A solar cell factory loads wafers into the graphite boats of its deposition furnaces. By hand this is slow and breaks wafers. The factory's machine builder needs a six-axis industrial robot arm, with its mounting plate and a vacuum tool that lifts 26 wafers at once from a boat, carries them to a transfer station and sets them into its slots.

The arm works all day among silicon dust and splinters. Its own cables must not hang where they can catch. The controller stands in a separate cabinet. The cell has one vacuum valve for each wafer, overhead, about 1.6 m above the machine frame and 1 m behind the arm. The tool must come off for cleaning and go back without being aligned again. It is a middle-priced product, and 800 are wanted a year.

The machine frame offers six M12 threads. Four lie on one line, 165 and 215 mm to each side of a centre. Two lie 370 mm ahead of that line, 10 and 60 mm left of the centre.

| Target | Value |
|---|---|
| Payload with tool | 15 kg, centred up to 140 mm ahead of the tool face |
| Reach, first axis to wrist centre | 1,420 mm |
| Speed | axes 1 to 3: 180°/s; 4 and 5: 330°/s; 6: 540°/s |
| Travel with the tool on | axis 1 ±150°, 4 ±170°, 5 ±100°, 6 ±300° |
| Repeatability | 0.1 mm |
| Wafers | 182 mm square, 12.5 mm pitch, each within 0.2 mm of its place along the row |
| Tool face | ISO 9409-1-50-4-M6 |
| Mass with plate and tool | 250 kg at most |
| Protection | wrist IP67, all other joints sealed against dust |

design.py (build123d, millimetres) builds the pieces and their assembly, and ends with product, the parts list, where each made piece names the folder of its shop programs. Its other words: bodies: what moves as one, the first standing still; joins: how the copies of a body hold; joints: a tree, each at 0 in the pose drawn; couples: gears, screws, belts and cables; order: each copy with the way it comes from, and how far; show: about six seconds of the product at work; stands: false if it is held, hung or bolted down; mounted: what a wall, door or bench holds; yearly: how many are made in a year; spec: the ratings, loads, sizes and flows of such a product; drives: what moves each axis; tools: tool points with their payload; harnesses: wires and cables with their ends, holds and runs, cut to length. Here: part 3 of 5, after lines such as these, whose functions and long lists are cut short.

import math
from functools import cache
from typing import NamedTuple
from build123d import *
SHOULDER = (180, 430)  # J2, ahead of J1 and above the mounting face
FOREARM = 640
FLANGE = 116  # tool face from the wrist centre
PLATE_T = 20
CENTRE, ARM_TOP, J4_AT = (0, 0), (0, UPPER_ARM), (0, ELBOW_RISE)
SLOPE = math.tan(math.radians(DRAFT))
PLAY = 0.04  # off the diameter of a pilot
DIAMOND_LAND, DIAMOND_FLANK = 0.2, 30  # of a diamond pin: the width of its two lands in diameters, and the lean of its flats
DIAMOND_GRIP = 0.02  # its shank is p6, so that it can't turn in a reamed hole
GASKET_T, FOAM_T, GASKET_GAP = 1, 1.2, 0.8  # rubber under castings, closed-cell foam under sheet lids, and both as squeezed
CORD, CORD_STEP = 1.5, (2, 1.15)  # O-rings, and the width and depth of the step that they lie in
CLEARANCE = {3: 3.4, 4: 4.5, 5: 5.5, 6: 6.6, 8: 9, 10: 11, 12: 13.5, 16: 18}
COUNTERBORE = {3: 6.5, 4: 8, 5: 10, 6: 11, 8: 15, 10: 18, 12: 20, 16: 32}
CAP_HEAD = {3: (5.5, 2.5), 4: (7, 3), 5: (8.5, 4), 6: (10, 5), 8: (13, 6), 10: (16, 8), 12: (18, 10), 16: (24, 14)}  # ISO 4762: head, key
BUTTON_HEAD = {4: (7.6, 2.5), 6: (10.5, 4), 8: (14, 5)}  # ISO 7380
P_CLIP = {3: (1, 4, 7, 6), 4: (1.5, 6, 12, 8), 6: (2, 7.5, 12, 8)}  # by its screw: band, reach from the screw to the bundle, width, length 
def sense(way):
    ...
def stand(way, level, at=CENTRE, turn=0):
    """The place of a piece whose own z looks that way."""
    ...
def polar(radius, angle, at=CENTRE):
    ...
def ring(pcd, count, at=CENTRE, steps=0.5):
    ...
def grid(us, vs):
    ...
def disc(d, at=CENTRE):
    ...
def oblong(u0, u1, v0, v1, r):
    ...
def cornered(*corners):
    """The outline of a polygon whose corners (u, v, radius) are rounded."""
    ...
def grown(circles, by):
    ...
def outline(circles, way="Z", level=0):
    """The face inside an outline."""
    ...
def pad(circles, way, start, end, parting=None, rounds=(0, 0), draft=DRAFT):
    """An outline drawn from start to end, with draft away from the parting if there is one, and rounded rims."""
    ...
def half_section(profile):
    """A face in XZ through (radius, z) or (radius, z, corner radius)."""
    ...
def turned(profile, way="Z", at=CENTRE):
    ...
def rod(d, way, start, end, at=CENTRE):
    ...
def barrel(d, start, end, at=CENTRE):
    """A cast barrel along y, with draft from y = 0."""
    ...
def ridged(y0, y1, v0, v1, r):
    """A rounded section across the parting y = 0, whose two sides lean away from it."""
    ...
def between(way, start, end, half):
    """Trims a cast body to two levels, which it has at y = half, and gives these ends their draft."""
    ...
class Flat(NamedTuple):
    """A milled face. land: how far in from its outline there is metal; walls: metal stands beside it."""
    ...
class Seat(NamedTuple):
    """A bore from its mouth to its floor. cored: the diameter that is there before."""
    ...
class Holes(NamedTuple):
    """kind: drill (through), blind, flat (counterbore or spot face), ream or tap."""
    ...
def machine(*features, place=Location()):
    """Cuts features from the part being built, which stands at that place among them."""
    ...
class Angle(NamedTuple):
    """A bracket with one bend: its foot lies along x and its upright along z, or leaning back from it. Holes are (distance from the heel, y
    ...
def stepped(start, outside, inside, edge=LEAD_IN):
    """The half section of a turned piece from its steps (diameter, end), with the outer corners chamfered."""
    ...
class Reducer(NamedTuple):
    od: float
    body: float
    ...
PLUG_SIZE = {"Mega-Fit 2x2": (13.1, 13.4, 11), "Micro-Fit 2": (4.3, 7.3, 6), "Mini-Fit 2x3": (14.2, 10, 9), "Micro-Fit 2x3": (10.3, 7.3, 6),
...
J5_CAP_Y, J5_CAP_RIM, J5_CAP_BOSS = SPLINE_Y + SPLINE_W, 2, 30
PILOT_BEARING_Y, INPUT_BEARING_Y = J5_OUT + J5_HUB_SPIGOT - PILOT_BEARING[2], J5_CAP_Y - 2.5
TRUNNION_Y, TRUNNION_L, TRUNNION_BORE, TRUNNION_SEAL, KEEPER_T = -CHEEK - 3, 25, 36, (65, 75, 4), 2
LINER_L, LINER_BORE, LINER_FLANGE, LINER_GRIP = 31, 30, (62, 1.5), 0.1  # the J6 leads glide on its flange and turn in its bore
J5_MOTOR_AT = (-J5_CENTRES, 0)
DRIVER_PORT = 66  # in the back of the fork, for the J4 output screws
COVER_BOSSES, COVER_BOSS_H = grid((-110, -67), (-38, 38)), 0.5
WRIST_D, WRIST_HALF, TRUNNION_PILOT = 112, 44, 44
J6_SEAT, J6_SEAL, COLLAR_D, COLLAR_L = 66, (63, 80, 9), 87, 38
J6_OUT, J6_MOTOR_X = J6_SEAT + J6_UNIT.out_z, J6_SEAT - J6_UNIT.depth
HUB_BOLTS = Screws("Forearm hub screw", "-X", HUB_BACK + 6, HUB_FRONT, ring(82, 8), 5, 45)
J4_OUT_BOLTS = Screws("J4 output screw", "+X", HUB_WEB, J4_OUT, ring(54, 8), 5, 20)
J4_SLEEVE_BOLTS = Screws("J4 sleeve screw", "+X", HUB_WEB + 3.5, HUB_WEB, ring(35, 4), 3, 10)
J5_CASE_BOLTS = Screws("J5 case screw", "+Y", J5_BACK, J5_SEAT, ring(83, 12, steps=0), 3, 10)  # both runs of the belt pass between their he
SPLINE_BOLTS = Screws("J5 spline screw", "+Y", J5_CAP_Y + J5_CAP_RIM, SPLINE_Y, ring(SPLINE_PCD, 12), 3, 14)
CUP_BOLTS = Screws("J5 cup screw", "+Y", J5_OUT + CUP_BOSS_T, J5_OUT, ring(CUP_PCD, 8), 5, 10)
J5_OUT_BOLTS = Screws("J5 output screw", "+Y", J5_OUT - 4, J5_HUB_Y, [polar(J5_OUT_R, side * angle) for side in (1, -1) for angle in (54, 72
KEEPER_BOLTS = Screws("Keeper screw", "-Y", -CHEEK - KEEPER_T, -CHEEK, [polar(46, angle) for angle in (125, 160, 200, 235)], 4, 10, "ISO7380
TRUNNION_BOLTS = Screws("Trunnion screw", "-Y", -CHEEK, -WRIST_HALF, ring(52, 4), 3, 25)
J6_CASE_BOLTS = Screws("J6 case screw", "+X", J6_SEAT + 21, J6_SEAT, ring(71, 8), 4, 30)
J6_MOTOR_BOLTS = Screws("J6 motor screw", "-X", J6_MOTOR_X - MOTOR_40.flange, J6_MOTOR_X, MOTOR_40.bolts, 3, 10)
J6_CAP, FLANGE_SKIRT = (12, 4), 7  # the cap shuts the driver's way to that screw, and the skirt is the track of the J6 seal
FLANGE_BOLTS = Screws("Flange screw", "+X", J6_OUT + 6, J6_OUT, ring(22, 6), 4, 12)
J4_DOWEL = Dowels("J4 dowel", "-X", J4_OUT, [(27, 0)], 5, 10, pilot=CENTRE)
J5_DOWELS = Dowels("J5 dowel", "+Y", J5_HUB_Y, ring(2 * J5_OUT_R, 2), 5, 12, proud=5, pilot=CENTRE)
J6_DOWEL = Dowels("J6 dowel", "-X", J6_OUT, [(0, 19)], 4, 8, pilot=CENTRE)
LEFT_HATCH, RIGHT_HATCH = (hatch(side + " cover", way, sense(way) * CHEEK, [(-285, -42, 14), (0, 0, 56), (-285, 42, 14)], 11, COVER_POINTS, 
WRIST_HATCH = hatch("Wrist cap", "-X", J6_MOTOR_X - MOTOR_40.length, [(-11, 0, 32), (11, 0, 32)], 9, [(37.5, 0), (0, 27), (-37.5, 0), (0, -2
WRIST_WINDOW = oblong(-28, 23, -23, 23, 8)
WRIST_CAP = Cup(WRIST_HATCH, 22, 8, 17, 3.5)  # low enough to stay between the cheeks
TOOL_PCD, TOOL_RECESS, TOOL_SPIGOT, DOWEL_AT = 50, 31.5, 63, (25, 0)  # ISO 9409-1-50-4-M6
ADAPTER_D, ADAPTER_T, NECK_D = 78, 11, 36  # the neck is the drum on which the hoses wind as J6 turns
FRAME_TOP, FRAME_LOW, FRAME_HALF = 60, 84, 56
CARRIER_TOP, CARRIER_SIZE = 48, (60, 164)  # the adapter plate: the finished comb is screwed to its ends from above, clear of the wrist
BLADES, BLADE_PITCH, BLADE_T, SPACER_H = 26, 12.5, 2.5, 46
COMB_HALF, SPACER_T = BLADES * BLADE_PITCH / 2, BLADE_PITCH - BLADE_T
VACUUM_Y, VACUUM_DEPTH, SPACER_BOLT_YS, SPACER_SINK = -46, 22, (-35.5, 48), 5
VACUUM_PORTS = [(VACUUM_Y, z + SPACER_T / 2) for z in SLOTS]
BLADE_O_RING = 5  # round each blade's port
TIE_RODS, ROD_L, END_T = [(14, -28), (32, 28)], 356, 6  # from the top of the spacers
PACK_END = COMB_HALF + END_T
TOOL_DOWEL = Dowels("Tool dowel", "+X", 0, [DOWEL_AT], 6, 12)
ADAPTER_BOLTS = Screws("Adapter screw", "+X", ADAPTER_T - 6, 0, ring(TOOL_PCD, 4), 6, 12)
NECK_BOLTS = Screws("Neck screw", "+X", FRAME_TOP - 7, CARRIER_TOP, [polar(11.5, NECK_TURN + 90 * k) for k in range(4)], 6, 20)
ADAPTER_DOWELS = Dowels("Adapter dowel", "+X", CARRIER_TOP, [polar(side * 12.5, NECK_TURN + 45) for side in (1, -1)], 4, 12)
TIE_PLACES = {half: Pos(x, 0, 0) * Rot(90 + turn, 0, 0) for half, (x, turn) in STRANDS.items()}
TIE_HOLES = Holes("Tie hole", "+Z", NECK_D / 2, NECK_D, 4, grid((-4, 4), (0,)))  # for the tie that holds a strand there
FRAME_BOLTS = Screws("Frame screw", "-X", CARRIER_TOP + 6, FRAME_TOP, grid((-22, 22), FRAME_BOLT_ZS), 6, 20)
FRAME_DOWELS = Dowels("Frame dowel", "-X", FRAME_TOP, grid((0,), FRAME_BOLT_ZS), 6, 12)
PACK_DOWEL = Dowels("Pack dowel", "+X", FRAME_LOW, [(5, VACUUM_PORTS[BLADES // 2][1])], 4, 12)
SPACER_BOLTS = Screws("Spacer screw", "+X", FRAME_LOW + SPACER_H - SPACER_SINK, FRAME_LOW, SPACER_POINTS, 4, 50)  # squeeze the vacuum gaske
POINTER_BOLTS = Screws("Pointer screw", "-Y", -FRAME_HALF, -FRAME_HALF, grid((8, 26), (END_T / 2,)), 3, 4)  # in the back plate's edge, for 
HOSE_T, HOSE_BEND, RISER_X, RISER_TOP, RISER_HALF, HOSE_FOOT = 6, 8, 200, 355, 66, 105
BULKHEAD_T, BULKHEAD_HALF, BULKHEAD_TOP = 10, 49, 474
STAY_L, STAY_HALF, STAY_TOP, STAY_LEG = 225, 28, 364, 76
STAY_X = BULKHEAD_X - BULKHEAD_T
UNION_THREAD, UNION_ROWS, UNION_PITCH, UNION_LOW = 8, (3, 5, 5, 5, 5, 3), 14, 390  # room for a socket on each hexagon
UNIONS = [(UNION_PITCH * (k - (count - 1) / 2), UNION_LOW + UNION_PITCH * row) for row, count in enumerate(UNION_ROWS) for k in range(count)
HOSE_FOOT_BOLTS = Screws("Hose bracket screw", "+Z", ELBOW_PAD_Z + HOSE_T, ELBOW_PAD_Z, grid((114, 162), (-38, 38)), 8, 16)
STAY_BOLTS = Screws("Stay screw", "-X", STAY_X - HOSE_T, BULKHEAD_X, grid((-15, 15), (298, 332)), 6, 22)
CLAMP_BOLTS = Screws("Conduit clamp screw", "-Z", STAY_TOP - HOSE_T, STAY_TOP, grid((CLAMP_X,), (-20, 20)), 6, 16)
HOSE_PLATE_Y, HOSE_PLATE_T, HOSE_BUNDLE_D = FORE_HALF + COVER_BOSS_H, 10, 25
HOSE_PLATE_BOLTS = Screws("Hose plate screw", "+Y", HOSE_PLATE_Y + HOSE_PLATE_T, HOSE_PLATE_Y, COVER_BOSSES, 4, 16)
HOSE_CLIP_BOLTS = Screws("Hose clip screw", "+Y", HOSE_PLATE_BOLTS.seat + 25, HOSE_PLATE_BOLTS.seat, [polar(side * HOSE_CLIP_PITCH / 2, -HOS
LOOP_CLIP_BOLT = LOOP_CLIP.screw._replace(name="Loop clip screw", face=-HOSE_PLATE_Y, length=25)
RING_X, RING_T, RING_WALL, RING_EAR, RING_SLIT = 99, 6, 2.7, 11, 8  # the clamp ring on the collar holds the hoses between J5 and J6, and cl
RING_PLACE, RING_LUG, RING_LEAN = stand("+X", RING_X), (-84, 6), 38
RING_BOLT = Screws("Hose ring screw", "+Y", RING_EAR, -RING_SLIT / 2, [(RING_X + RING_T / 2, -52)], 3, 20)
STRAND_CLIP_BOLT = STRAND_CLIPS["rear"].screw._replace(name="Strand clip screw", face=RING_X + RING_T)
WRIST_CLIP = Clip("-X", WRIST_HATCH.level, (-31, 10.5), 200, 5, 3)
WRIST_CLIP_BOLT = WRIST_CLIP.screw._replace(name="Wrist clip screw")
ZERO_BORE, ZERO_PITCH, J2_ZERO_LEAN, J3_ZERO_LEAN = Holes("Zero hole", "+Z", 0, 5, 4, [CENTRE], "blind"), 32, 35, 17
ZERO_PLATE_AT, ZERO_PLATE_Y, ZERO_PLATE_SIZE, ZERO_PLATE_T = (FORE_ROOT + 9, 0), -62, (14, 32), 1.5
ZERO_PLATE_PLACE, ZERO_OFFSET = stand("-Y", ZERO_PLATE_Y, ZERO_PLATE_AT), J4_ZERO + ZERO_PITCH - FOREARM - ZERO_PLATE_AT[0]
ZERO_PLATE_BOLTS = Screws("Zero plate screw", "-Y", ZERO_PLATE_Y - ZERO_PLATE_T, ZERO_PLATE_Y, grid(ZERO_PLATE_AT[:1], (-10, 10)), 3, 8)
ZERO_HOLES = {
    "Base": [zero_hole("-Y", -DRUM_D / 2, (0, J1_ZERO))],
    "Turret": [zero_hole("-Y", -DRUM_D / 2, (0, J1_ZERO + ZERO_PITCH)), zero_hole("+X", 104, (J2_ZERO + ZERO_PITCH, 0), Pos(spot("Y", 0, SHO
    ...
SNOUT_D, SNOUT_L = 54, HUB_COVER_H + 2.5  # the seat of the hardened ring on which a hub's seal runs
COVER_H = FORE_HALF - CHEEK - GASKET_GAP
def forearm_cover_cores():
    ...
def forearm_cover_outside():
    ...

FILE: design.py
def cover_cuts(hatch, reach):
    """The rim and the screw holes of a cast cover; reach: how high the metal stands over the screws' seats."""
    points, d, ear = hatch.own(hatch.screws.points), hatch.screws.d, hatch.ear
    return [
        Flat("Rim", "-Z", 0, grown(hatch.own(hatch.edge), 8), hatch.land + 14, rise=3),
        Holes("Screw hole", "-Z", 0, ear + 2, CLEARANCE[d], points),
        Holes("Screw seat", "+Z", ear + reach, reach, COUNTERBORE[d] + (d > 4) + 3 * (reach > 5), points, "flat"),
    ]


FOREARM_COVER_CUTS = [*cover_cuts(RIGHT_HATCH, 12), Holes("Accessory boss", "+Z", COVER_H + COVER_BOSS_H, LOOP_CLIP_BOLT.tapped().depth, 4, COVER_BOSSES, "tap")]


@cache
def make_forearm_cover():
    with BuildPart() as cover:
        add(forearm_cover_outside())
        add(forearm_cover_cores(), mode=Mode.SUBTRACT)
        machine(*FOREARM_COVER_CUTS)
    return cover.part


# ---------------------------------------------------------------- wrist body
@cache
def wrist_body_outside():
    with BuildPart() as wrist:
        add(turned([(0, 0), (42, 0), (43, 30), (43, 80), (0, 80)], "X"))
        add(barrel(WRIST_D, -WRIST_HALF - 2, WRIST_HALF + 2))
        add(pad(ridged(-WRIST_HALF, WRIST_HALF, -33, 33, 31), "X", WRIST_HATCH.level - 10, -25))
        add(between("X", WRIST_HATCH.level - 2, J6_SEAT + 2, WRIST_HALF), mode=Mode.INTERSECT)
    return wrist.part


@cache
def wrist_body_cores():
    with BuildPart() as room:
        add(turned([(0, -70), (19.5, -70), (19.5, -33), (47, -33, 8), (47, 23, 8), (35, 23), (36.5, 70), (0, 70)], "Y"))
        add(pad(WRIST_WINDOW, "X", -85, J6_MOTOR_X))
        add([pad(oblong(-48, 48, z, z + 30, 0), "Y", WRIST_LEDGE_Y, J5_HUB_Y + 2) for z in (WRIST_LEDGE_Z, -WRIST_LEDGE_Z - 30)], mode=Mode.SUBTRACT)
        add(rod(55, "X", J6_MOTOR_X - 2, J6_SEAT + 30))  # leaves a full wall round the J5 bearing
    return [room.part]


J6_PILOT = Seat("J6 case pilot", "+X", J6_SEAT, J6_MOTOR_X - 1, J6_UNIT.body, 55)
WRIST_BODY_CUTS = [
    Flat("Drive side", "+Y", WRIST_HALF, disc(WRIST_D + 2), 20, rise=3),
    Seat("J5 seal seat", "+Y", WRIST_HALF, WRIST_HALF - J5_SEAL[2], J5_SEAL[1], 70),
    Seat("J5 bearing seat", "+Y", WRIST_HALF - J5_SEAL[2], J5_BEARING_Y, BEARING_SEAT, 70, lead=0.3),
    Seat("J5 hub pilot", "+Y", J5_BEARING_Y, J5_HUB_Y, J5_HUB_D, 2 * WRIST_LEDGE_Z - 4, lead=0.3), J5_OUT_BOLTS.tapped(), J5_DOWELS.holes(),
    Flat("Cable side", "-Y", -WRIST_HALF, disc(WRIST_D + 2), 40, rise=3),
    Seat("Trunnion pilot", "-Y", -WRIST_HALF, -32, TRUNNION_PILOT, 39), TRUNNION_BOLTS.tapped(11),
    Flat("Front", "+X", J6_SEAT, disc(90), 19, rise=4), *J6_PILOT.sealed(), J6_CASE_BOLTS.tapped(),
    Flat("Back", "-X", WRIST_HATCH.level, oblong(-48, 48, -35, 35, 8), 28, rise=4), WRIST_HATCH.screws.tapped(), WRIST_CLIP_BOLT.tapped(),
]


def make_wrist_body():
    with BuildPart() as wrist:
        add(wrist_body_outside())
        add(wrist_body_cores(), mode=Mode.SUBTRACT)
        machine(*WRIST_BODY_CUTS, *ZERO_HOLES["Wrist body"])
    return wrist.part


# ---------------------------------------------------------------- motor covers
def flutes(cup, grow, start):
    """A groove from each screw's seat up the side of a cover."""
    edge, grooves = outline(cup.hatch.own(cup.hatch.edge)).outer_wire(), []
    r = COUNTERBORE[cup.hatch.screws.d] / 2 + 1.2 + grow + cup.height * SLOPE
    for at in cup.hatch.own(cup.hatch.screws.points):
        out = Vector(at) + (edge.closest_points(Vertex(*at, 0))[0] - Vector(at)) * 4
        grooves.append(pad([(*at, r), (out.X, out.Y, r + 3)], "Z", start, cup.height + 1, cup.height + 1))
    return grooves


def cup_outside(cup):
    with BuildPart() as cover:
        add(pad(cup.hatch.own(cup.hatch.edge), "Z", -2, cup.height, -2, (0, cup.crown), cup.draft))
        add(flutes(cup, 0, cup.hatch.ear + 1.5), mode=Mode.SUBTRACT)
    return cover.part


def cup_cores(cup):
    edge = grown(cup.hatch.own(cup.hatch.edge), -cup.wall - 1)
    with BuildPart() as hollow:
        add(pad(edge, "Z", -3, cup.height - cup.wall, -3, (0, cup.crown - cup.wall), cup.draft))
        add(flutes(cup, cup.wall, -4), mode=Mode.SUBTRACT)
        add(pad(grown(edge, -18), "Z", -25, -3, -3))
    return [hollow.part]


def machined_cup(cup):
    with BuildPart() as cover:
        add(cup_outside(cup))
        add(cup_cores(cup), mode=Mode.SUBTRACT)
        machine(*cover_cuts(cup.hatch, 2))
    return cover.part


def make_j1_cover():
    return machined_cup(J1_COVER)


def make_j2_cover():
    return machined_cup(J2_COVER)


def make_j3_cover():
    return machined_cup(J3_COVER)


def make_j4_cover():
    return machined_cup(J4_COVER)


def make_wrist_cap():
    return machined_cup(WRIST_CAP)


# ---------------------------------------------------------------- turned pieces
class Round(NamedTuple):
    """A turned piece: its place on its link, its half section, and the holes through it."""

    place: Location
    profile: list
    holes: list = []


def turned_piece(piece, *cross_holes):
    with BuildPart() as part:
        revolve(half_section(piece.profile), Axis.Z)
        machine(*piece.holes, *cross_holes, place=piece.place)
    return part.part


def tooth_gaps(teeth, width):
    """The gaps of a 20 degree involute gear with a tooth on its x axis."""
    pressure, pitch_r = math.radians(20), GEAR_MODULE * teeth / 2
    base_r, root_r, out_r = pitch_r * math.cos(pressure), pitch_r - 1.25 * GEAR_MODULE, pitch_r + 1.1 * GEAR_MODULE

    def flank(r, side):
        roll = math.acos(min(1, base_r / r))
        half = (math.pi * GEAR_MODULE / 2 + BACKLASH) / (2 * pitch_r) + math.tan(roll) - roll - math.tan(pressure) + pressure
        return polar(r, 180 / teeth + side * math.degrees(half))

    with BuildPart() as gaps:
        with BuildSketch():
            with BuildLine():
                for side in (-1, 1):
                    Spline(*(flank(root_r + (out_r - root_r) * k / 4, side) for k in range(5)))
                for r in (root_r, out_r):
                    Line(flank(r, -1), flank(r, 1))
            gap = make_face(mode=Mode.PRIVATE)
            with PolarLocations(0, teeth):
                add(gap)
        extrude(amount=width)
    return gaps.part


def key_block(motor, start, end, room=0):
    """A parallel key to DIN 6885 on the +x side of a motor's shaft, or with room its keyway."""
    return pad(oblong(0, motor.key_top + 5 * room, -(motor.key - PLAY + room) / 2, (motor.key - PLAY + room) / 2, 0), "Z", start, end)


def keyed_bore(motor, start, end):
    return [rod(motor.shaft, "Z", start, end), key_block(motor, start, end, PLAY)]


GEAR_L = GEAR_SEAL_Z + HUB_SEAL[2] + 1 - GEAR_Z
CENTRE_GEAR = Round(
    stand("+Z", GEAR_Z),
    stepped(0, [(GEAR_MODULE * (GEAR_TEETH + 2), GEAR_W), (66, GEAR_BEARING_Z - GEAR_Z), (BEARING[0], GEAR_L)], [(J1_INPUT_D, 2), (J1_SLEEVE_D + 4, GEAR_L - SLEEVE_SEAL[2]), (SLEEVE_SEAL[1], GEAR_L)]),
    [GEAR_BOLTS.sunk(6), GEAR_BOLTS.clear()],
)
PINION = Round(stand("+Z", J1_MOTOR_Z - SHAFT_SHOULDER - PINION_L, J1_MOTOR_AT), stepped(0, [(GEAR_MODULE * (PINION_TEETH + 2), PINION_W), (33, PINION_L)], [(MOTOR_130.shaft, PINION_L)]))
SLEEVE_L = J1_SLEEVE_TOP - SLEEVE_BOLTS.seat
J1_SLEEVE = Round(stand("+Z", SLEEVE_BOLTS.seat), stepped(0, [(69, 5), (J1_SLEEVE_D - PLAY, 23), (SLEEVE_SEAL[0], SLEEVE_L)], [(34, SLEEVE_L)]), [SLEEVE_BOLTS.clear()])
SHOULDER_HUB_COVER, ELBOW_HUB_COVER = (
    Round(stand("+Y", bolts.seat, at), stepped(0, [(d, HUB_COVER_T), (pilot - 4 * PLAY, HUB_COVER_H)], [(HUB_SEAL[1], HUB_SEAL[2] + 1), (HUB_SEAL[0] + 2, HUB_COVER_H)]), [bolts.clear()])
    for (d, pilot), bolts, at in ((SHOULDER_HUB, SHOULDER_HUB_BOLTS, CENTRE), (ELBOW_HUB, ELBOW_HUB_BOLTS, ARM_TOP))
)
J2_TRACK, J3_TRACK = (
    Round(stand("+Y", out, at), stepped(0, [(d, TRACK_W)], [(d - 2 * TRACK_WALL, TRACK_W)], 1)) for d, out, at in ((J2_SEAL[0], J2_OUT, CENTRE), (J3_SEAL[0], J3_OUT, ARM_TOP))
)
J1_TRACK = Round(stand("-Z", SKIRT_Z), stepped(0, [(J1_SEAL[0], J1_TRACK_W)], [(J1_SEAL[0] - 2 * TRACK_WALL, J1_TRACK_W)], 1))
SNOUT_TRACK = Round(stand("-Y", 0), stepped(0, [(HUB_SEAL[0], SNOUT_L)], [(SNOUT_D, SNOUT_L)], 0.8))
SHAFT_L = J4_INPUT_X + 2 - J4_LEDGE
J4_SHAFT = Round(
    stand("+X", J4_LEDGE, J4_AT),
    stepped(0, [(J4_JOURNAL - PLAY, LARGE_HUB + PULLEY_W), (36, J4_INPUT_BOLTS.seat - J4_LEDGE), (54, SHAFT_L)], [(J4_SLEEVE_D + 3, SHAFT_L - 2), (J4_INPUT_D, SHAFT_L)]),
    [Holes("J4 input screw", "+X", J4_INPUT_X, 6, CLEARANCE[3], J4_INPUT_BOLTS.points), J4_KEYWAY],
)
HUB_L = HUB_FRONT - HUB_BACK
FOREARM_HUB = Round(
    stand("+X", HUB_BACK),
    stepped(0, [(NOSE_BEARING[0], HUB_L)], [(J4_UNIT.out_d, J4_OUT - HUB_BACK), (J4_SLEEVE_D, HUB_WEB - HUB_BACK), (HUB_BORE, HUB_L)]),
    [HUB_BOLTS.sunk(6), HUB_BOLTS.clear(), J4_OUT_BOLTS.clear(), J4_SLEEVE_BOLTS.tapped(), J4_DOWEL.holes()],
)


def cable_bush(d, bore, length, flange, mouth):
    """The half section of a flanged tube whose bore is rounded off at both ends; the flange lies below z = 0."""
    flange_d, flange_t = flange
    return [(flange_d / 2, -flange_t, 1), (flange_d / 2, 0), (d / 2, 0), (d / 2, length - 0.3), (d / 2 - 0.3, length), (bore / 2, length, 2), (bore / 2, -flange_t, mouth)]


J4_SLEEVE = Round(stand("-X", HUB_WEB), cable_bush(J4_SLEEVE_D - 2 * PLAY, J4_SLEEVE_BORE, J4_SLEEVE_L, J4_SLEEVE_FLANGE, 6), [J4_SLEEVE_BOLTS.sunk(3.5), J4_SLEEVE_BOLTS.clear()])
TRUNNION = Round(
    stand("+Y", TRUNNION_Y),
    stepped(0, [(66, -CHEEK - TRUNNION_Y), (BEARING[0], -WRIST_HALF - TRUNNION_Y), (TRUNNION_PILOT - PLAY, TRUNNION_L)], [(TRUNNION_BORE, TRUNNION_L)], 0.8),
    [TRUNNION_BOLTS.sunk(3), TRUNNION_BOLTS.clear()],
)
TRUNNION_TRACK_W = CHEEK - BEARING[2] - WRIST_HALF
TRUNNION_TRACK = Round(stand("-Y", -WRIST_HALF), stepped(0, [(TRUNNION_SEAL[0], TRUNNION_TRACK_W)], [(BEARING[0] + PLAY, TRUNNION_TRACK_W)]))
TRUNNION_LINER = Round(TRUNNION.place, cable_bush(TRUNNION_BORE + LINER_GRIP, LINER_BORE, LINER_L, LINER_FLANGE, 6))
PILOT_SEAT = Seat("Pilot bearing seat", "+Y", J5_OUT + J5_HUB_SPIGOT, PILOT_BEARING_Y, PILOT_BEARING[1] + RING_PLAY, 0, lead=0.3)
J5_HUB = Round(
    stand("+Y", J5_HUB_Y),
    stepped(0, [(J5_HUB_D - PLAY, J5_HUB_T), (CUP_BORE - PLAY / 2, J5_HUB_T + J5_HUB_SPIGOT)], [(0, J5_HUB_T + J5_HUB_SPIGOT)], 0.3),
    [
        PILOT_SEAT, Seat("Relief for the inner ring", "+Y", PILOT_BEARING_Y, PILOT_BEARING_Y - 1, 10.5, 0, lead=0),
        CUP_BOLTS.tapped(J5_HUB_T), J5_OUT_BOLTS.sunk(4), J5_OUT_BOLTS.clear(), J5_DOWELS.holes()._replace(top=J5_OUT, depth=J5_HUB_T),
    ],
)


def along_j5(start, outside, inside, holes):
    """A turned piece on the J5 axis, from steps that end at levels of y."""
    return Round(stand("+Y", start), [(r, y - start) for r, y in stepped(start, outside, inside, 0.3)], holes)

J5_HOUSING = along_j5(
    J5_BEARING_Y,
    [(SLIDING_JOURNAL, WRIST_HALF - J5_SEAL[2]), (J5_SEAL[0] - PLAY, FORK_HALF), (J5_HOUSING_D - PLAY, J5_SEAT), (J5_FLANGE_D, J5_BACK)],
    [(54, SPLINE_Y), (SPLINE_D, J5_BACK)],
    [J5_CASE_BOLTS.clear(), SPLINE_BOLTS.tapped()],
)
J5_CAP_TOP = INPUT_BEARING_Y + INPUT_BEARING[2] + 1
J5_CAP = along_j5(
    INPUT_BEARING_Y,
    [(J5_CAP_BOSS, J5_CAP_Y), (SPLINE_D - PLAY, SPLINE_BOLTS.seat), (54, J5_CAP_TOP)],
    [(INPUT_BEARING[1] + RING_PLAY, J5_CAP_TOP - 1), (INPUT_BEARING[1] - 3, J5_CAP_TOP)],
    [SPLINE_BOLTS.clear()],
)
COLLAR_MOUTH = Seat("Collar mouth", "-X", J6_SEAT, J6_SEAT + J6_UNIT.flange, J6_UNIT.od + 1, 0)
COLLAR_STEPS = [(J6_UNIT.body, J6_UNIT.out_z - FLANGE_SKIRT - 1), (TOOL_SPIGOT + 3, COLLAR_L - J6_SEAL[2]), (J6_SEAL[1], COLLAR_L)]
COLLAR = Round(
    stand("+X", J6_SEAT),
    stepped(0.2, [(COLLAR_D, COLLAR_L)], [(COLLAR_MOUTH.d + 2 * CORD_STEP[0], CORD_STEP[1]), (COLLAR_MOUTH.d - 0.6, J6_UNIT.flange), *COLLAR_STEPS], 0.3),
    [J6_CASE_BOLTS.sunk(8), J6_CASE_BOLTS.clear()],
)
FLANGE_L = FLANGE - J6_OUT + FLANGE_SKIRT
TOOL_FLANGE = Round(
    stand("+X", FLANGE - FLANGE_L),
    stepped(0, [(TOOL_SPIGOT - 0.02, FLANGE_L)], [(J6_UNIT.out_d, FLANGE_SKIRT), (12, FLANGE_SKIRT + 6), (TOOL_RECESS, FLANGE_L)]),
    [FLANGE_BOLTS.clear(), ADAPTER_BOLTS.tapped()._replace(top=FLANGE), TOOL_DOWEL.holes()._replace(top=FLANGE), J6_DOWEL.holes()],
)
ADAPTER = Round(
    stand("+X", 0),
    stepped(-5, [(TOOL_RECESS - PLAY, 0), (ADAPTER_D, ADAPTER_T), (NECK_D, CARRIER_TOP)], [(0, CARRIER_TOP)]),
    [ADAPTER_BOLTS.sunk(6), ADAPTER_BOLTS.clear(), NECK_BOLTS.tapped(), ADAPTER_DOWELS.holes(), TOOL_DOWEL.mating()],
)


def make_centre_gear():
    with BuildPart() as gear:
        add(turned_piece(CENTRE_GEAR))
        add(tooth_gaps(GEAR_TEETH, GEAR_W), mode=Mode.SUBTRACT)
    return gear.part


def make_pinion():
    with BuildPart() as pinion:
        add(turned_piece(PINION))
        add(tooth_gaps(PINION_TEETH, PINION_W), mode=Mode.SUBTRACT)
        add(key_block(MOTOR_130, 0, PINION_L, PLAY), mode=Mode.SUBTRACT)
    return pinion.part


def make_j1_sleeve():
    return turned_piece(J1_SLEEVE)


def make_shoulder_hub_cover():
    return turned_piece(SHOULDER_HUB_COVER)


def make_elbow_hub_cover():
    return turned_piece(ELBOW_HUB_COVER)


@cache
def make_snout_seal_track():
    return turned_piece(SNOUT_TRACK)


def make_j1_seal_track():
    return turned_piece(J1_TRACK)


def make_j2_seal_track():
    return turned_piece(J2_TRACK)


def make_j3_seal_track():
    return turned_piece(J3_TRACK)


def make_j4_input_shaft():
    return turned_piece(J4_SHAFT)


def make_forearm_hub():
    return turned_piece(FOREARM_HUB)


def make_trunnion():
    return turned_piece(TRUNNION)


def make_trunnion_seal_track():
    return turned_piece(TRUNNION_TRACK)


def make_trunnion_liner():
    return turned_piece(TRUNNION_LINER)


def make_j4_sleeve():
    return turned_piece(J4_SLEEVE)


def make_j5_hub():
    return turned_piece(J5_HUB)


def make_j5_housing():
    return turned_piece(J5_HOUSING)


def make_j5_input_cap():
    return turned_piece(J5_CAP)


def make_wrist_collar():
    return turned_piece(COLLAR, *ZERO_HOLES["Wrist collar"])


def make_tool_flange():
    return turned_piece(TOOL_FLANGE, *ZERO_HOLES["Tool flange"])


def make_adapter():
    with BuildPart() as adapter:
        add(turned_piece(ADAPTER))
        for place in TIE_PLACES.values():
            machine(TIE_HOLES, place=place.inverse() * ADAPTER.place)
    return adapter.part


@cache
def plain_ring(bore, d, length):
    with BuildPart() as tube:
        with BuildSketch():
            Circle(d / 2)
            Circle(bore / 2, mode=Mode.SUBTRACT)
        extrude(amount=length)
    return tube.part


# ---------------------------------------------------------------- plates, lids and gaskets
class Blank(NamedTuple):
    """A flat piece: its thickness, its outline, the outlines cut out of it, and the holes drilled after."""

    t: float
    edge: list
    cutouts: list
    holes: list = []


def flat_piece(blank):
    with BuildPart() as part:
        with BuildSketch():
            add(outline(blank.edge))
            for cutout in blank.cutouts:
                add(outline(cutout), mode=Mode.SUBTRACT)
        extrude(amount=blank.t)
        machine(*blank.holes)
    return part.part


def centred(width, height, r, at=CENTRE):
    return oblong(at[0] - width / 2, at[0] + width / 2, at[1] - height / 2, at[1] + height / 2, r)


def screw_holes(opening):
    return [disc(CLEARANCE[opening.screws.d], at) for at in opening.own(opening.screws.points)]


def lid_blank(opening, cutouts=(), holes=()):
    return Blank(opening.ear, opening.own(opening.edge), [*screw_holes(opening), *cutouts], holes)


def gasket_blank(opening, window=None):
    return Blank(opening.gasket_t, opening.own(opening.edge), [*screw_holes(opening), window or opening.own(opening.window)])


MOUNTING_PLATE = Blank(PLATE_T, PLATE, [], [
    Holes("Frame bolt", "+Z", PLATE_T, PLATE_T, CLEARANCE[12], PLATE_HOLES),
    Holes("Jack screw", "+Z", PLATE_T, PLATE_T, JACK_D, PLATE_JACKS, "tap"),
    *(holes._replace(top=PLATE_T, depth=PLATE_T) for holes in (ANCHOR_BOLTS.tapped(), BASE_DOWELS.holes())),
])
CONNECTOR_PLATE = lid_blank(PANEL, [PANEL.own(centred(*SOCKET_CUTOUT, 3, SOCKET_AT))], [
    Holes("Socket screw", "+Z", PANEL_T, PANEL_T, SOCKET_BOLTS.d, PANEL.own(SOCKET_BOLTS.points), "tap"),
    Holes("Air port", "+Z", PANEL_T, PANEL_T, 10, PANEL.own(AIR_PORTS), "tap", 1),
    Holes("Earth stud", "+Z", PANEL_T, PANEL_T, 4, PANEL.own([(BAR_AT[0] + u, BAR_AT[1] + v) for u, v in BAR_STUDS]), "ream"),
])
BATTERY_PLATE = lid_blank(BATTERY_LID, holes=[Holes("Standoff", "+Z", LID_T, LID_T, STANDOFF_D, BOARD_HOLES, "ream")])
SLIDE_PLATE = Blank(SLIDE_T, centred(*SLIDE_SIZE, 5), [disc(MOTOR_60.pilot + 0.2), *([(u - 2, v, 2.25), (u + 2, v, 2.25)] for u, v in SLIDE_HOLES)], [
    Holes("Motor screw", "+Z", SLIDE_T, SLIDE_T, MOTOR_60.screw, MOTOR_60.bolts, "tap"),
])
ZERO_PLATE = Blank(ZERO_PLATE_T, centred(*ZERO_PLATE_SIZE, 1.5), [
    disc(ZERO_BORE.d + 1, (ZERO_OFFSET, 0)), *(disc(CLEARANCE[ZERO_PLATE_BOLTS.d], (0, z)) for _, z in ZERO_PLATE_BOLTS.points),
])
KEEPER = Blank(KEEPER_T, [(*CENTRE, 43), *((*at, 5.5) for at in KEEPER_BOLTS.points)], [disc(BEARING[1] - 5), *(disc(CLEARANCE[KEEPER_BOLTS.d], at) for at in KEEPER_BOLTS.points)])
WRIST_GASKET = gasket_blank(WRIST_HATCH, WRIST_HATCH.own([*WRIST_WINDOW, (*WRIST_CLIP.at, 4.5)]))  # notched round the clip's foot
J2_THRUST_RING, J3_THRUST_RING = (
    Blank(THRUST_T, disc(od), [disc(bore), *(disc(CLEARANCE[bolts.d], (u - at[0], v - at[1])) for u, v in bolts.points)]) for bolts, at, od, bore in THRUST_RINGS
)


def make_mounting_plate():
    return flat_piece(MOUNTING_PLATE)


def make_floor_lid():
    return flat_piece(lid_blank(FLOOR_LID))


def make_connector_plate():
    return flat_piece(CONNECTOR_PLATE)


def make_battery_lid():
    return flat_piece(BATTERY_PLATE)


def make_shoulder_lid():
    return flat_piece(lid_blank(SHOULDER_LID))


def make_arm_lid():
    return flat_piece(lid_blank(ARM_LID))


def make_j2_thrust_ring():
    return flat_piece(J2_THRUST_RING)


def make_j3_thrust_ring():
    return flat_piece(J3_THRUST_RING)


def make_bearing_keeper():
    return flat_piece(KEEPER)


@cache
def make_zero_plate():
    return flat_piece(ZERO_PLATE)


def make_elbow_lid():
    return flat_piece(lid_blank(ELBOW_LID))


@cache
def make_motor_plate():
    return flat_piece(SLIDE_PLATE)


def make_battery_board():
    pegs = [disc(CELL_PEG_D, (side * CELL_PEG[0], row + side * CELL_PEG[1])) for row in CELL_ROWS for side in (-1, 1)]
    return flat_piece(Blank(BOARD_T, centred(*BOARD_SIZE, 0), [disc(3.2, at) for at in BOARD_HOLES] + pegs))


def make_floor_gasket():
    return flat_piece(gasket_blank(FLOOR_LID))


def make_connector_gasket():
    return flat_piece(gasket_blank(PANEL))


def make_battery_gasket():
    return flat_piece(gasket_blank(BATTERY_LID))


def make_j1_gasket():
    return flat_piece(gasket_blank(J1_HATCH))


def make_j2_gasket():
    return flat_piece(gasket_blank(J2_HATCH))


def make_j3_gasket():
    return flat_piece(gasket_blank(J3_HATCH))


def make_j4_gasket():
    return flat_piece(gasket_blank(J4_HATCH))


def make_arm_lid_gasket():
    return flat_piece(gasket_blank(ARM_LID))


def make_shoulder_lid_gasket():
    return flat_piece(gasket_blank(SHOULDER_LID))


def make_elbow_lid_gasket():
    return flat_piece(gasket_blank(ELBOW_LID))


@cache
def make_forearm_gasket():
    return flat_piece(gasket_blank(RIGHT_HATCH))


def make_wrist_gasket():
    return flat_piece(WRIST_GASKET)


# ---------------------------------------------------------------- brackets
CABLE_BRACKET = Angle(BRACKET_T, BRACKET_T, BRACKET_FOOT, BRACKET_H, BRACKET_W, [(s, 0, CLEARANCE[4]) for s in BRACKET_HOLES], [(BRACKET_TIE, y, 5) for y in (-5, 5)])
LEAD_BRACKET = Angle(BRACKET_T, BRACKET_T, LEAD_HOLES[1] + 7, LEAD_L, LEAD_W, [(s, 0, CLEARANCE[LEAD_BOLTS.d]) for s in LEAD_HOLES], [(LEAD_TIE, y, 4) for y in (-4, 4)], LEAD_LEAN)
HOSE_BRACKET = Angle(
    HOSE_T, HOSE_BEND, HOSE_FOOT, RISER_TOP - ELBOW_PAD_Z, 2 * RISER_HALF,
    [(RISER_X - x, y, CLEARANCE[8]) for x, y in HOSE_FOOT_BOLTS.points], [],
)
RISER_THREADS = Holes("Stay screw", "-X", 0, HOSE_T, STAY_BOLTS.d, [(y, z - ELBOW_PAD_Z) for y, z in STAY_BOLTS.points], "tap")
STAY = Angle(
    HOSE_T, HOSE_BEND, STAY_L, STAY_LEG, 2 * STAY_HALF,
    [(STAY_X - x, y, CLEARANCE[6]) for x, y in CLAMP_BOLTS.points], [(STAY_TOP - z, y, CLEARANCE[STAY_BOLTS.d]) for y, z in STAY_BOLTS.points],
)
BULKHEAD = Blank(
    BULKHEAD_T,
    cornered((-BULKHEAD_HALF, STAY_TOP - STAY_LEG, 4), (BULKHEAD_HALF, STAY_TOP - STAY_LEG, 4), (BULKHEAD_HALF, BULKHEAD_TOP, 30), (-BULKHEAD_HALF, BULKHEAD_TOP, 30)),
    [],
    [Holes("Stay screw", "+Z", BULKHEAD_T, BULKHEAD_T, CLEARANCE[STAY_BOLTS.d], STAY_BOLTS.points), Holes("Union", "+Z", BULKHEAD_T, BULKHEAD_T, UNION_THREAD, UNIONS, "tap", 1)],
)
HOSE_PLATE = Blank(
    HOSE_PLATE_T,
    LEFT_HATCH.own([*((*COVER_BOSSES[k], 8) for k in (0, 2, 3)), *((*at, 14) for at in HOSE_CLIP_BOLTS.points)]),
    [],
    [
        Holes("Hose plate screw", "+Z", HOSE_PLATE_T, HOSE_PLATE_T, CLEARANCE[HOSE_PLATE_BOLTS.d], COVER_BOSSES),
        Holes("Hose clip screw", "+Z", HOSE_PLATE_T, HOSE_PLATE_T, HOSE_CLIP_BOLTS.d, LEFT_HATCH.own(HOSE_CLIP_BOLTS.points), "tap"),
    ],
)
RING_R = COLLAR_D / 2 + RING_WALL
RING_END = [(RING_SLIT / 2 + 1, -44.4, 1), (RING_SLIT / 2 + 1, -55, 1), (RING_EAR - 1, -55, 1), (RING_EAR + 1, -46, -1), (0, 0, RING_R)]
HOSE_RING = Blank(
    RING_T,
    [
        *RING_END, (-48.5, 10, -3), (*RING_LUG, 7), (-48.5, -9.5, -3),
        *((-u, v, r) for u, v, r in reversed(RING_END)), (0, 0, -COLLAR_D / 2),
    ],
    [],
    [
        Holes(STRAND_CLIP_BOLT.name, "+Z", RING_T, RING_T, STRAND_CLIP_BOLT.d, [RING_LUG], "tap"),
        Holes(RING_BOLT.name, "+X", RING_EAR, RING_EAR - RING_SLIT / 2, CLEARANCE[RING_BOLT.d], [(RING_BOLT.points[0][1], RING_T / 2)]),
        Holes(RING_BOLT.name, "-X", -RING_EAR, RING_EAR - RING_SLIT / 2, RING_BOLT.d, [(RING_BOLT.points[0][1], RING_T / 2)], "tap"),
    ],
)


def bent_piece(angle, *holes):
    t, r, half, corner = angle.t, angle.bend, angle.width / 2, angle.t + 1
    with BuildPart() as bracket:
        with BuildSketch(Plane.XZ):
            with BuildLine():
                FilletPolyline((angle.foot, t / 2), (t / 2, t / 2), polar(angle.upright - t / 2, 90 + angle.lean, (t / 2, t / 2)), radius=r + t / 2)
            trace(line_width=t)
        extrude(amount=half, both=True)
        fillet(bracket.edges().filter_by(Axis.Z).group_by(Axis.X)[-1] + bracket.edges().filter_by(Axis.X.located(angle.leaning)).group_by(Axis.Z)[-1], corner)
        add([rod(d, "Z", 0, t, (s, y)) for s, y, d in angle.foot_holes] + [angle.leaning * rod(d, "X", 0, t, (y, s)) for s, y, d in angle.upright_holes], mode=Mode.SUBTRACT)
        machine(*holes)
    return bracket.part


@cache
def make_cable_bracket():
    return bent_piece(CABLE_BRACKET)


def make_lead_in_bracket():
    return bent_piece(LEAD_BRACKET)


def make_hose_bracket():
    return bent_piece(HOSE_BRACKET, RISER_THREADS)


def make_conduit_stay():
    return bent_piece(STAY)


def make_hose_plate():
    return flat_piece(HOSE_PLATE)


def make_hose_ring():
    return flat_piece(HOSE_RING)


def make_bulkhead():
    return flat_piece(BULKHEAD)


# ---------------------------------------------------------------- suction comb
FRAME_PLACE = stand("+X", FRAME_TOP)
FRAME_SIZE = (2 * FRAME_HALF, 2 * PACK_END, FRAME_LOW - FRAME_TOP)
FRAME_WINDOWS = [centred(30, length, 9, (y, z)) for y in (-16, 26) for z, length in ((-120, 68), (0, 116), (120, 68))]
# The gasket fills four fifths of its groove when squeezed; its round ends and three pairs of ears keep it on the ports.
STRIP_W, STRIP_HALF, GROOVE_W, STRIP_EARS = 9, COMB_HALF + 3, 14, [z + BLADE_PITCH / 2 for _, z in VACUUM_PORTS[::12]]

FRAME_CUTS = [
    Flat("Underside", "+X", FRAME_LOW, centred(FRAME_SIZE[0] + 4, FRAME_SIZE[1] + 4, 2), rise=1),
    Flat("Gasket groove", "+X", FRAME_LOW - GASKET_GAP, centred(GROOVE_W, 2 * STRIP_HALF + 0.4, 5.5, (VACUUM_Y, 0)), walls=True, rise=GASKET_GAP),
    SPACER_BOLTS.tapped(), PACK_DOWEL.holes(),
    *(Flat("Window", "-X", FRAME_LOW + 0.5, window, walls=True, rise=FRAME_SIZE[2] + 0.5) for window in FRAME_WINDOWS), FRAME_BOLTS.tapped(), FRAME_DOWELS.holes(),
    Holes("Vacuum port", "-X", FRAME_TOP, 7, 5, VACUUM_PORTS, "tap"), Holes("Vacuum passage", "-X", FRAME_TOP, FRAME_SIZE[2], 3.5, VACUUM_PORTS),
    *(Flat("End", way, sense(way) * PACK_END, oblong(FRAME_TOP - 2, FRAME_LOW + 2, -FRAME_HALF - 2, FRAME_HALF + 2, 2), rise=1) for way in ("+Z", "-Z")),
]
CARRIER_PLACE, CARRIER_T = stand("+X", CARRIER_TOP), FRAME_TOP - CARRIER_TOP
CARRIER = Blank(CARRIER_T, centred(*CARRIER_SIZE, 0), [])
CARRIER_CUTS = [
    NECK_BOLTS.sunk(7), NECK_BOLTS.clear(), FRAME_BOLTS.sunk(6),
    FRAME_BOLTS.clear()._replace(way="+X", top=FRAME_TOP, depth=CARRIER_T),
    *(cut for pins in (ADAPTER_DOWELS, FRAME_DOWELS) for cut in pins._replace(way="-X", level=FRAME_TOP).hole_and_slot(CARRIER_T)),
]
# The spacers set the pitch: a comb's set is ground together, to 0.005 like the blades. The outermost then lie within 0.13 of their
# places, and their screws have 0.5 of play each way.
SPACER_HOLES = [
    Holes("Tie rod", "+Z", SPACER_T, SPACER_T, 6.2, TIE_RODS),
    Holes("Vacuum passage", "-X", 0, VACUUM_DEPTH + 1, 3, [(VACUUM_Y, SPACER_T / 2)], "blind"),
    Holes("Spacer screw", "-X", 0, SPACER_H, SPACER_BOLTS.d + 1, grid(SPACER_BOLT_YS, (SPACER_T / 2,))),
    PACK_DOWEL.mating()._replace(top=0, points=[(PACK_DOWEL.points[0][0], SPACER_T / 2)]),
    Holes("Blade port", "+Z", SPACER_T, 6, 4, [(VACUUM_DEPTH, VACUUM_Y)], "blind"),
    Holes("O-ring seat", "+Z", SPACER_T, CORD_STEP[1], BLADE_O_RING + 2 * CORD + 0.5, [(VACUUM_DEPTH, VACUUM_Y)], "flat"),
    Holes("Spacer screw", "+X", SPACER_H, SPACER_SINK, COUNTERBORE[SPACER_BOLTS.d], grid(SPACER_BOLT_YS, (SPACER_T / 2,)), "flat"),
]
STRIP_SIDE = [
    (STRIP_W / 2, -STRIP_HALF, 4),
    *(corner for z in STRIP_EARS for corner in ((STRIP_W / 2, z - 2.5, 1), (GROOVE_W / 2 - 0.2, z - 1, 1), (GROOVE_W / 2 - 0.2, z + 1, 1), (STRIP_W / 2, z + 2.5, 1))),
    (STRIP_W / 2, STRIP_HALF, 4),
]
VACUUM_GASKET = Blank(GASKET_T, cornered(*((VACUUM_Y + side * y, z, r) for side in (1, -1) for y, z, r in STRIP_SIDE[::side])), [disc(4, at) for at in VACUUM_PORTS])
END_PLATE = Blank(END_T, oblong(0.5, SPACER_H, -FRAME_HALF, FRAME_HALF, 2), [
    *(disc(CLEARANCE[6], at) for at in grid(*zip(*TIE_RODS))),
    *(disc(5, (x, 0)) for x, _ in TIE_RODS),
    *([(10, y, 3.5), (36, y, 3.5)] for y in (-42, -12, 12, 42)),
], [POINTER_BOLTS.tapped()])


def make_adapter_plate():
    with BuildPart() as plate:
        add(flat_piece(CARRIER))
        machine(*CARRIER_CUTS, place=CARRIER_PLACE)
    return plate.part


def make_comb_frame():
    with BuildPart() as frame:
        Box(*FRAME_SIZE, align=(Align.CENTER, Align.CENTER, Align.MIN))
        machine(*FRAME_CUTS, place=FRAME_PLACE)
    return frame.part


@cache
def make_spacer():
    return flat_piece(Blank(SPACER_T, oblong(0, SPACER_H, -FRAME_HALF, FRAME_HALF, 0), [], SPACER_HOLES))


@cache
def make_end_plate():
    return flat_piece(END_PLATE)


def make_vacuum_gasket():
    return flat_piece(VACUUM_GASKET)


# ---------------------------------------------------------------- standard parts
def hexagon(across, start, end):
    with BuildPart() as prism:
        with BuildSketch(Plane.XY.offset(start)):
            RegularPolygon(across / 2, 6, major_radius=False)
        extrude(amount=end - start)
    return prism.part


def shank(d, length):
    return [(0, -length), (d / 2 - 0.4, -length), (d / 2, 0.4 - length), (d / 2, 0)]


@cache
def make_cap_screw(d, length):
    head, key = CAP_HEAD[d]
    with BuildPart() as screw:
        revolve(half_section([*shank(d, length), (head / 2, 0), (head / 2, 0.9 * d), (head / 2 - 0.1 * d, d), (0, d)]), Axis.Z)
        add(hexagon(key, 0.45 * d, d), mode=Mode.SUBTRACT)
    return screw.part


@cache
def make_button_screw(d, length):
    (head, key), high = BUTTON_HEAD[d], 0.55 * d
    with BuildPart() as screw:
        revolve(half_section([*shank(d, length), (head / 2, 0), (head / 2, 0.25 * high, 0.2 * high), (0.22 * head, high), (0, high)]), Axis.Z)
        add(hexagon(key, 0.4 * high, high), mode=Mode.SUBTRACT)
    return screw.part


@cache
def make_dowel(d, length):
    with BuildPart() as pin:
        revolve(half_section(stepped(0, [(d, length)], [(0, length)], d / 10)), Axis.Z)
    return pin.part


@cache
def make_diamond_pin(d, length, shank_l):
    """A locating pin with a round shank, whose head bears only on two lands, on its y axis."""
    land = DIAMOND_LAND * d / 2
    waist = land + d / 2 * math.tan(math.radians(DIAMOND_FLANK))
    corners = [(waist, 0, 0), (land, d / 2, 0), (-land, d / 2, 0), (-waist, 0, 0), (-land, -d / 2, 0), (land, -d / 2, 0)]
    head = pad(corners, "Z", shank_l, length) & rod(d - PLAY, "Z", shank_l, length)
    with BuildPart() as pin:
        add(make_dowel(d + DIAMOND_GRIP, length))
        add(rod(d + 1, "Z", shank_l, length) - head, mode=Mode.SUBTRACT)
    return pin.part


@cache
def make_threaded_rod(d, length):
    with BuildPart() as stud:
        revolve(half_section([*shank(d, length), (0, 0)]), Axis.Z)
    return stud.part


@cache
def make_set_screw(d, length):
    with BuildPart() as screw:
        revolve(half_section([*shank(d, length), (0, 0)]), Axis.Z)
        add(hexagon(d / 2, -0.4 * d, 0), mode=Mode.SUBTRACT)
    return screw.part


STANDOFF_THREAD = Holes("Board screw", "+Z", STANDOFF_H, 4.5, BOARD_BOLTS.d, [CENTRE], "tap")


@cache
def make_standoff():
    with BuildPart() as standoff:
        add(rod(STANDOFF_D, "Z", 0, STANDOFF_H))
        machine(STANDOFF_THREAD)
    return standoff.part


@cache
def make_nut(d, across, high):
    with BuildPart() as nut:
        add(hexagon(across, 0, high))
        Hole(d / 2)
    return nut.part


@cache
def make_screw_plug():
    with BuildPart() as plug:
        revolve(half_section([*shank(10, 8), (7, 0), (7, 2.5), (6.5, 3), (0, 3)]), Axis.Z)
        add(hexagon(5, -2, 3), mode=Mode.SUBTRACT)
    return plug.part


@cache
def make_air_fitting():
    # The fitting and its stopper are one body here
    with BuildPart() as fitting:
        revolve(half_section([*shank(10, 7), (6.5, 0), (6.5, 16), (5, 16), (5, 18), (6.5, 18), (6.5, 20), (4, 20), (4, 28, 1), (0, 28)]), Axis.Z)
        add(hexagon(14, 0, 8))
    return fitting.part


@cache
def make_o_ring(bore):
    with BuildPart() as o_ring:
        Torus((bore + CORD) / 2, CORD / 2)
    return o_ring.part


@cache
def make_shaft_seal(d, od, width):
    """A seal with a dust lip and an oil lip; its air side lies on z = 0."""
    section = [(1, 0), (1, 0.9), (0.93, 1), (0.74, 1), (0.74, 0.3), (0.38, 0.3), (0.38, 0.92), (0.2, 0.92), (0, 0.74), (0, 0.66), (0.18, 0.35), (0, 0.2), (0, 0.12), (0.22, 0)]
    with BuildPart() as seal:
        revolve(half_section([(d / 2 + a * (od - d) / 2, b * width) for a, b in section]), Axis.Z)
    return seal.part


@cache
def make_end_cap(d, high):
    with BuildPart() as cap:
        revolve(half_section(stepped(0, [(d, high)], [(0, 1.5), (d - 4, high)], 0.3)), Axis.Z)
    return cap.part


def make_fork_cap():
    """A plug whose two ribs take up the scatter of the cored hole."""
    r = DRIVER_PORT / 2
    ribs = [corner for z in (0.5, 3.5) for corner in ((r, z), (r + 1.2, z + 0.3), (r, z + 2.5))]
    with BuildPart() as cap:
        revolve(half_section([(0, 0), (r, 0), *ribs, (r, 7), (r - 4, 7), (r - 4, 3), (0, 3)]), Axis.Z)
    return cap.part


@cache
def make_bearing_ring(outer, size=BEARING):
    """A ring of the thin-section bearings; the inner one carries the row of balls."""
    bore, od, width = size
    mean, ball = (bore + od) / 2, (od - bore) / 4
    low, high = (mean + 0.6 * ball, od) if outer else (bore, mean - 0.6 * ball)
    with BuildPart() as race:
        revolve(half_section(stepped(0, [(high, width)], [(low, width)], 0.3)), Axis.Z)
        with Locations((0, 0, width / 2)):
            Torus(mean / 2, ball / 2 + 0.05 * outer, mode=Mode.SUBTRACT if outer else Mode.ADD)
    return race.part


@cache
def make_buffer():
    high = STOP_SCREW[0]
    bore = CAP_HEAD[high][0] - 1
    with BuildPart() as buffer:
        revolve(half_section([(bore / 2, 0, 1), (BUFFER_D / 2, 0), (BUFFER_D / 2, high, 2), (bore / 2, high)]), Axis.Z)
    return buffer.part


@cache
def make_p_clip(d, thread):
    band, reach, width, _ = P_CLIP[thread]
    eye, half = (-reach - d / 2, band + d / 2), width / 2
    with BuildPart() as clip:
        add(rod(d + 2 * band - 0.2, "Y", -half, half, eye))
        add(pad([(eye[0], -half, 0), (0, 0, half), (eye[0], half, 0)], "Z", 0, band))
        add([rod(d, "Y", -half, half, eye), rod(thread + 0.4, "Z", 0, band)], mode=Mode.SUBTRACT)
    return clip.part


# ---------------------------------------------------------------- servo motors
def motor_frame(motor, start, end):
    """A length of a motor's frame, notched at the corners for its screws."""
    with BuildPart() as frame:
        with BuildSketch(Plane.XY.offset(start)):
            Rectangle(motor.square, motor.square)
            with Locations(ring(motor.pcd + math.sqrt(2) * motor.square / 4, 4)):
                notch = motor.square / 4 + COUNTERBORE[motor.screw] + 1
                RectangleRounded(notch, notch, COUNTERBORE[motor.screw] / 2, mode=Mode.SUBTRACT)
        extrude(amount=end - start)
    return frame.part


def rotor_body(motor, gap=0):
    """The rotor behind the shaft's shoulder: journal, magnets, brake disc and encoder stub."""
    stator, brake = motor.steps
    journal, magnets = motor.shaft / 2 + 3 + gap / 10, round(0.24 * motor.square) + gap
    return turned([
        (0, brake - 4 - gap), (journal / 2 + gap, brake - 4 - gap), (journal / 2 + gap, brake + 4 - gap), (magnets, brake + 4 - gap), (magnets, brake + 8 + gap), (journal, brake + 8 + gap),
        (journal, stator + 8 - gap), (magnets, stator + 8 - gap), (magnets, gap - motor.flange - 6), (journal, gap - motor.flange - 6), (journal, SHAFT_SHOULDER), (0, SHAFT_SHOULDER),
    ])


def end_thread(motor):
    return Holes("Shaft end", "+Z", motor.reach, 2 * motor.end_thread + 2, motor.end_thread, [CENTRE], "tap")


def shaft_end(motor):
    return [rod(motor.shaft - PLAY / 2, "Z", SHAFT_SHOULDER, motor.reach), key_block(motor, SHAFT_SHOULDER + 1, motor.reach - 1)]


@cache
def make_stator(motor):
    with BuildPart() as stator:
        with BuildSketch():
            Rectangle(motor.square, motor.square)
            Circle((motor.pcd + COUNTERBORE[motor.screw] + 1) / 2, mode=Mode.INTERSECT)
            with Locations(motor.bolts):
                Circle(CLEARANCE[motor.screw] / 2, mode=Mode.SUBTRACT)
        extrude(amount=-motor.flange)
        add(motor_frame(motor, motor.steps[0], -motor.flange))
        add(rod(motor.pilot - PLAY, "Z", 0, MOTOR_PILOT_H))
        add(rotor_body(motor, RUNNING_GAP), mode=Mode.SUBTRACT)
    return stator.part


@cache
def make_brake(motor):
    with BuildPart() as brake:
        add(motor_frame(motor, *motor.steps))
        add(rotor_body(motor, RUNNING_GAP), mode=Mode.SUBTRACT)
    return brake.part


@cache
def make_encoder(motor):
    with BuildPart() as encoder:
        if motor.square < 60:
            add(motor_frame(motor, motor.steps[1], -motor.length))
        else:
            add(pad(disc(0.7 * motor.square), "Z", motor.steps[1], -motor.length, rounds=(0, 3)))
            add(pad(oblong(0, motor.sockets[0].position.X, -21, 21, 2), "Z", motor.steps[1], 1 - motor.length))
        for mouth, plug in zip(motor.sockets, motor.plugs):
            with Locations(mouth):
                Box(*PLUG_SIZE[plug], align=(Align.CENTER, Align.CENTER, Align.MAX), mode=Mode.SUBTRACT)
        add(rotor_body(motor, RUNNING_GAP), mode=Mode.SUBTRACT)
    return encoder.part


@cache
def make_rotor(motor):
    with BuildPart() as rotor:
        add([rotor_body(motor), *shaft_end(motor)])
        machine(end_thread(motor))
    return rotor.part


# ---------------------------------------------------------------- reducers
class Gearbox(NamedTuple):
    """A reducer as mounted: where its case and its output stand on their links, and the holes in each."""

    unit: Reducer
    case: Location
    output: Location
    case_holes: list
    output_holes: list

    def bearings(self, link):
        return [link * self.case * Pos(0, 0, z) * make_main_bearing(self.unit) for z in self.unit.bearings]


J1_BOX = Gearbox(J1_UNIT, stand("-Z", J1_SEAT), stand("-Z", J1_SEAT), [J1_CASE_BOLTS.clear()], [J1_OUT_BOLTS.tapped(), J1_DOWEL.mating(), Holes("Cable way", "-Z", J1_OUT, 40, J1_SLEEVE_D + 6, [CENTRE])])
J2_BOX = Gearbox(J2_UNIT, stand("-Y", J2_SEAT, SHOULDER), stand("-Y", J2_SEAT), [J2_CASE_BOLTS.clear()], [J2_OUT_BOLTS.tapped(), J2_DOWEL.mating()])
J3_BOX = Gearbox(J3_UNIT, stand("-Y", J3_SEAT), stand("-Y", J3_SEAT, ARM_TOP), [J3_CASE_BOLTS.clear()], [J3_OUT_BOLTS.tapped(), J3_DOWEL.mating(), Holes("Grease way", "-Y", J3_OUT, 30, 8, [ARM_TOP])])
J4_BOX = Gearbox(J4_UNIT, stand("+X", J4_SEAT, J4_AT), stand("+X", J4_SEAT - FOREARM), [J4_CASE_BOLTS.clear()], [J4_OUT_BOLTS.tapped(), J4_DOWEL.mating(), Holes("Cable way", "+X", J4_OUT, 30, J4_BORE, [CENTRE])])
J6_BOX = Gearbox(
    J6_UNIT, stand("+X", J6_SEAT), stand("+X", J6_SEAT),
    [J6_CASE_BOLTS.clear(), J6_MOTOR_BOLTS.tapped(), Holes("Motor pilot", "-X", J6_MOTOR_X, MOTOR_PILOT_H + 0.5, MOTOR_40.pilot, [CENTRE], "flat")],
    [FLANGE_BOLTS.tapped(), J6_DOWEL.mating(), Holes("Driver way", "+X", J6_OUT, J6_UNIT.out_z, 8, [CENTRE]), Holes("Cap seat", "+X", J6_OUT, J6_CAP[1], J6_CAP[0], [CENTRE], "flat")],
)
J1_MOTOR, J2_MOTOR, J3_MOTOR = stand("-Z", J1_MOTOR_Z, J1_MOTOR_AT), stand("-Y", J2_MOTOR_Y, SHOULDER, 180), stand("-Y", J3_MOTOR_Y)
J4_MOTOR, J5_MOTOR, J6_MOTOR = stand("+X", J4_MOTOR_X, J4_MOTOR_AT, 180), stand("+Y", J5_LEDGE, J5_MOTOR_AT, 180), stand("+X", J6_MOTOR_X)
J4_ROTOR = J4_MOTOR * Rot(0, 0, 180 / SMALL_TEETH)
J5_INPUT = stand("+Y", J5_LEDGE)  # its shaft ends like the motor's, and level with it
WAVE_W = 8


@cache
def make_main_bearing(unit, gap=0):
    """An angular-contact or crossed-roller bearing between a reducer's case and its output."""
    low, high = (unit.out_d + 2 - unit.race) / 2 - gap, (unit.out_d + 2 + unit.race) / 2
    with BuildPart() as bearing:
        revolve(half_section([(low, -gap), (high, -gap), (high, unit.race + gap), (low, unit.race + gap)]), Axis.Z)
    return bearing.part


def make_reducer_case(box):
    unit = box.unit
    bore = [(unit.out_d + 2 * RUNNING_GAP, unit.top)]
    if not unit.cycloidal:
        bore = [(unit.shaft + 0.1, unit.mesh - 1), (unit.out_d - 6 + 2 * RUNNING_GAP, unit.floor - RUNNING_GAP), *bore]
    with BuildPart() as case:
        revolve(half_section(stepped(-unit.depth, [(unit.body - 1.5 * PLAY, 0), (unit.od, unit.flange), (unit.body - PLAY, unit.top)], bore)), Axis.Z)
        add([Pos(0, 0, z) * make_main_bearing(unit) for z in unit.bearings], mode=Mode.SUBTRACT)
        machine(*box.case_holes, place=box.case)
    return case.part


def make_reducer_output(box):
    """The carrier of a cycloidal reducer, or the flexspline of a strain wave reducer with its output flange."""
    unit = box.unit
    if unit.cycloidal:
        profile = stepped(unit.floor, [(unit.out_d - PLAY, unit.out_z)], [(unit.shaft + 0.1, unit.mesh + RUNNING_GAP), (20, unit.mesh + 11), (0, unit.out_z)])
    else:
        cup = max(unit.floor, unit.mesh + WAVE_W + RUNNING_GAP)
        profile = stepped(unit.mesh - RUNNING_GAP, [(unit.out_d - 6, unit.floor), (unit.out_d - PLAY, unit.out_z)], [(unit.out_d - 9, cup), (0, unit.out_z)])
    with BuildPart() as output:
        revolve(half_section(profile), Axis.Z)
        add([Pos(0, 0, z) * make_main_bearing(unit, 0.05) for z in unit.bearings], mode=Mode.SUBTRACT)
        machine(*box.output_holes, place=box.output)
    return output.part


def make_j1_input():
    with BuildPart() as shaft:
        revolve(half_section(stepped(J1_SEAT - GEAR_BOLTS.face, [(J1_INPUT_D - PLAY, -J1_UNIT.depth - RUNNING_GAP), (J1_UNIT.shaft, J1_UNIT.mesh)], [(J1_SLEEVE_D + 6, J1_UNIT.mesh)])), Axis.Z)
        machine(GEAR_BOLTS.tapped(), place=J1_BOX.case)
    return shaft.part


def make_input_gear(unit, motor, screw):
    """The input gear that comes with a cycloidal reducer, in the frame of its motor."""
    end = motor.reach + abs(screw.seat - screw.face)
    with BuildPart() as gear:
        revolve(half_section(stepped(SHAFT_SHOULDER, [(unit.shaft, end)], [(CLEARANCE[screw.d], end)])), Axis.Z)
        add(keyed_bore(motor, SHAFT_SHOULDER, motor.reach + 1), mode=Mode.SUBTRACT)
    return gear.part


def wave_cam(unit):
    return rod(unit.out_d - 9.1, "Z", unit.mesh, unit.mesh + WAVE_W)
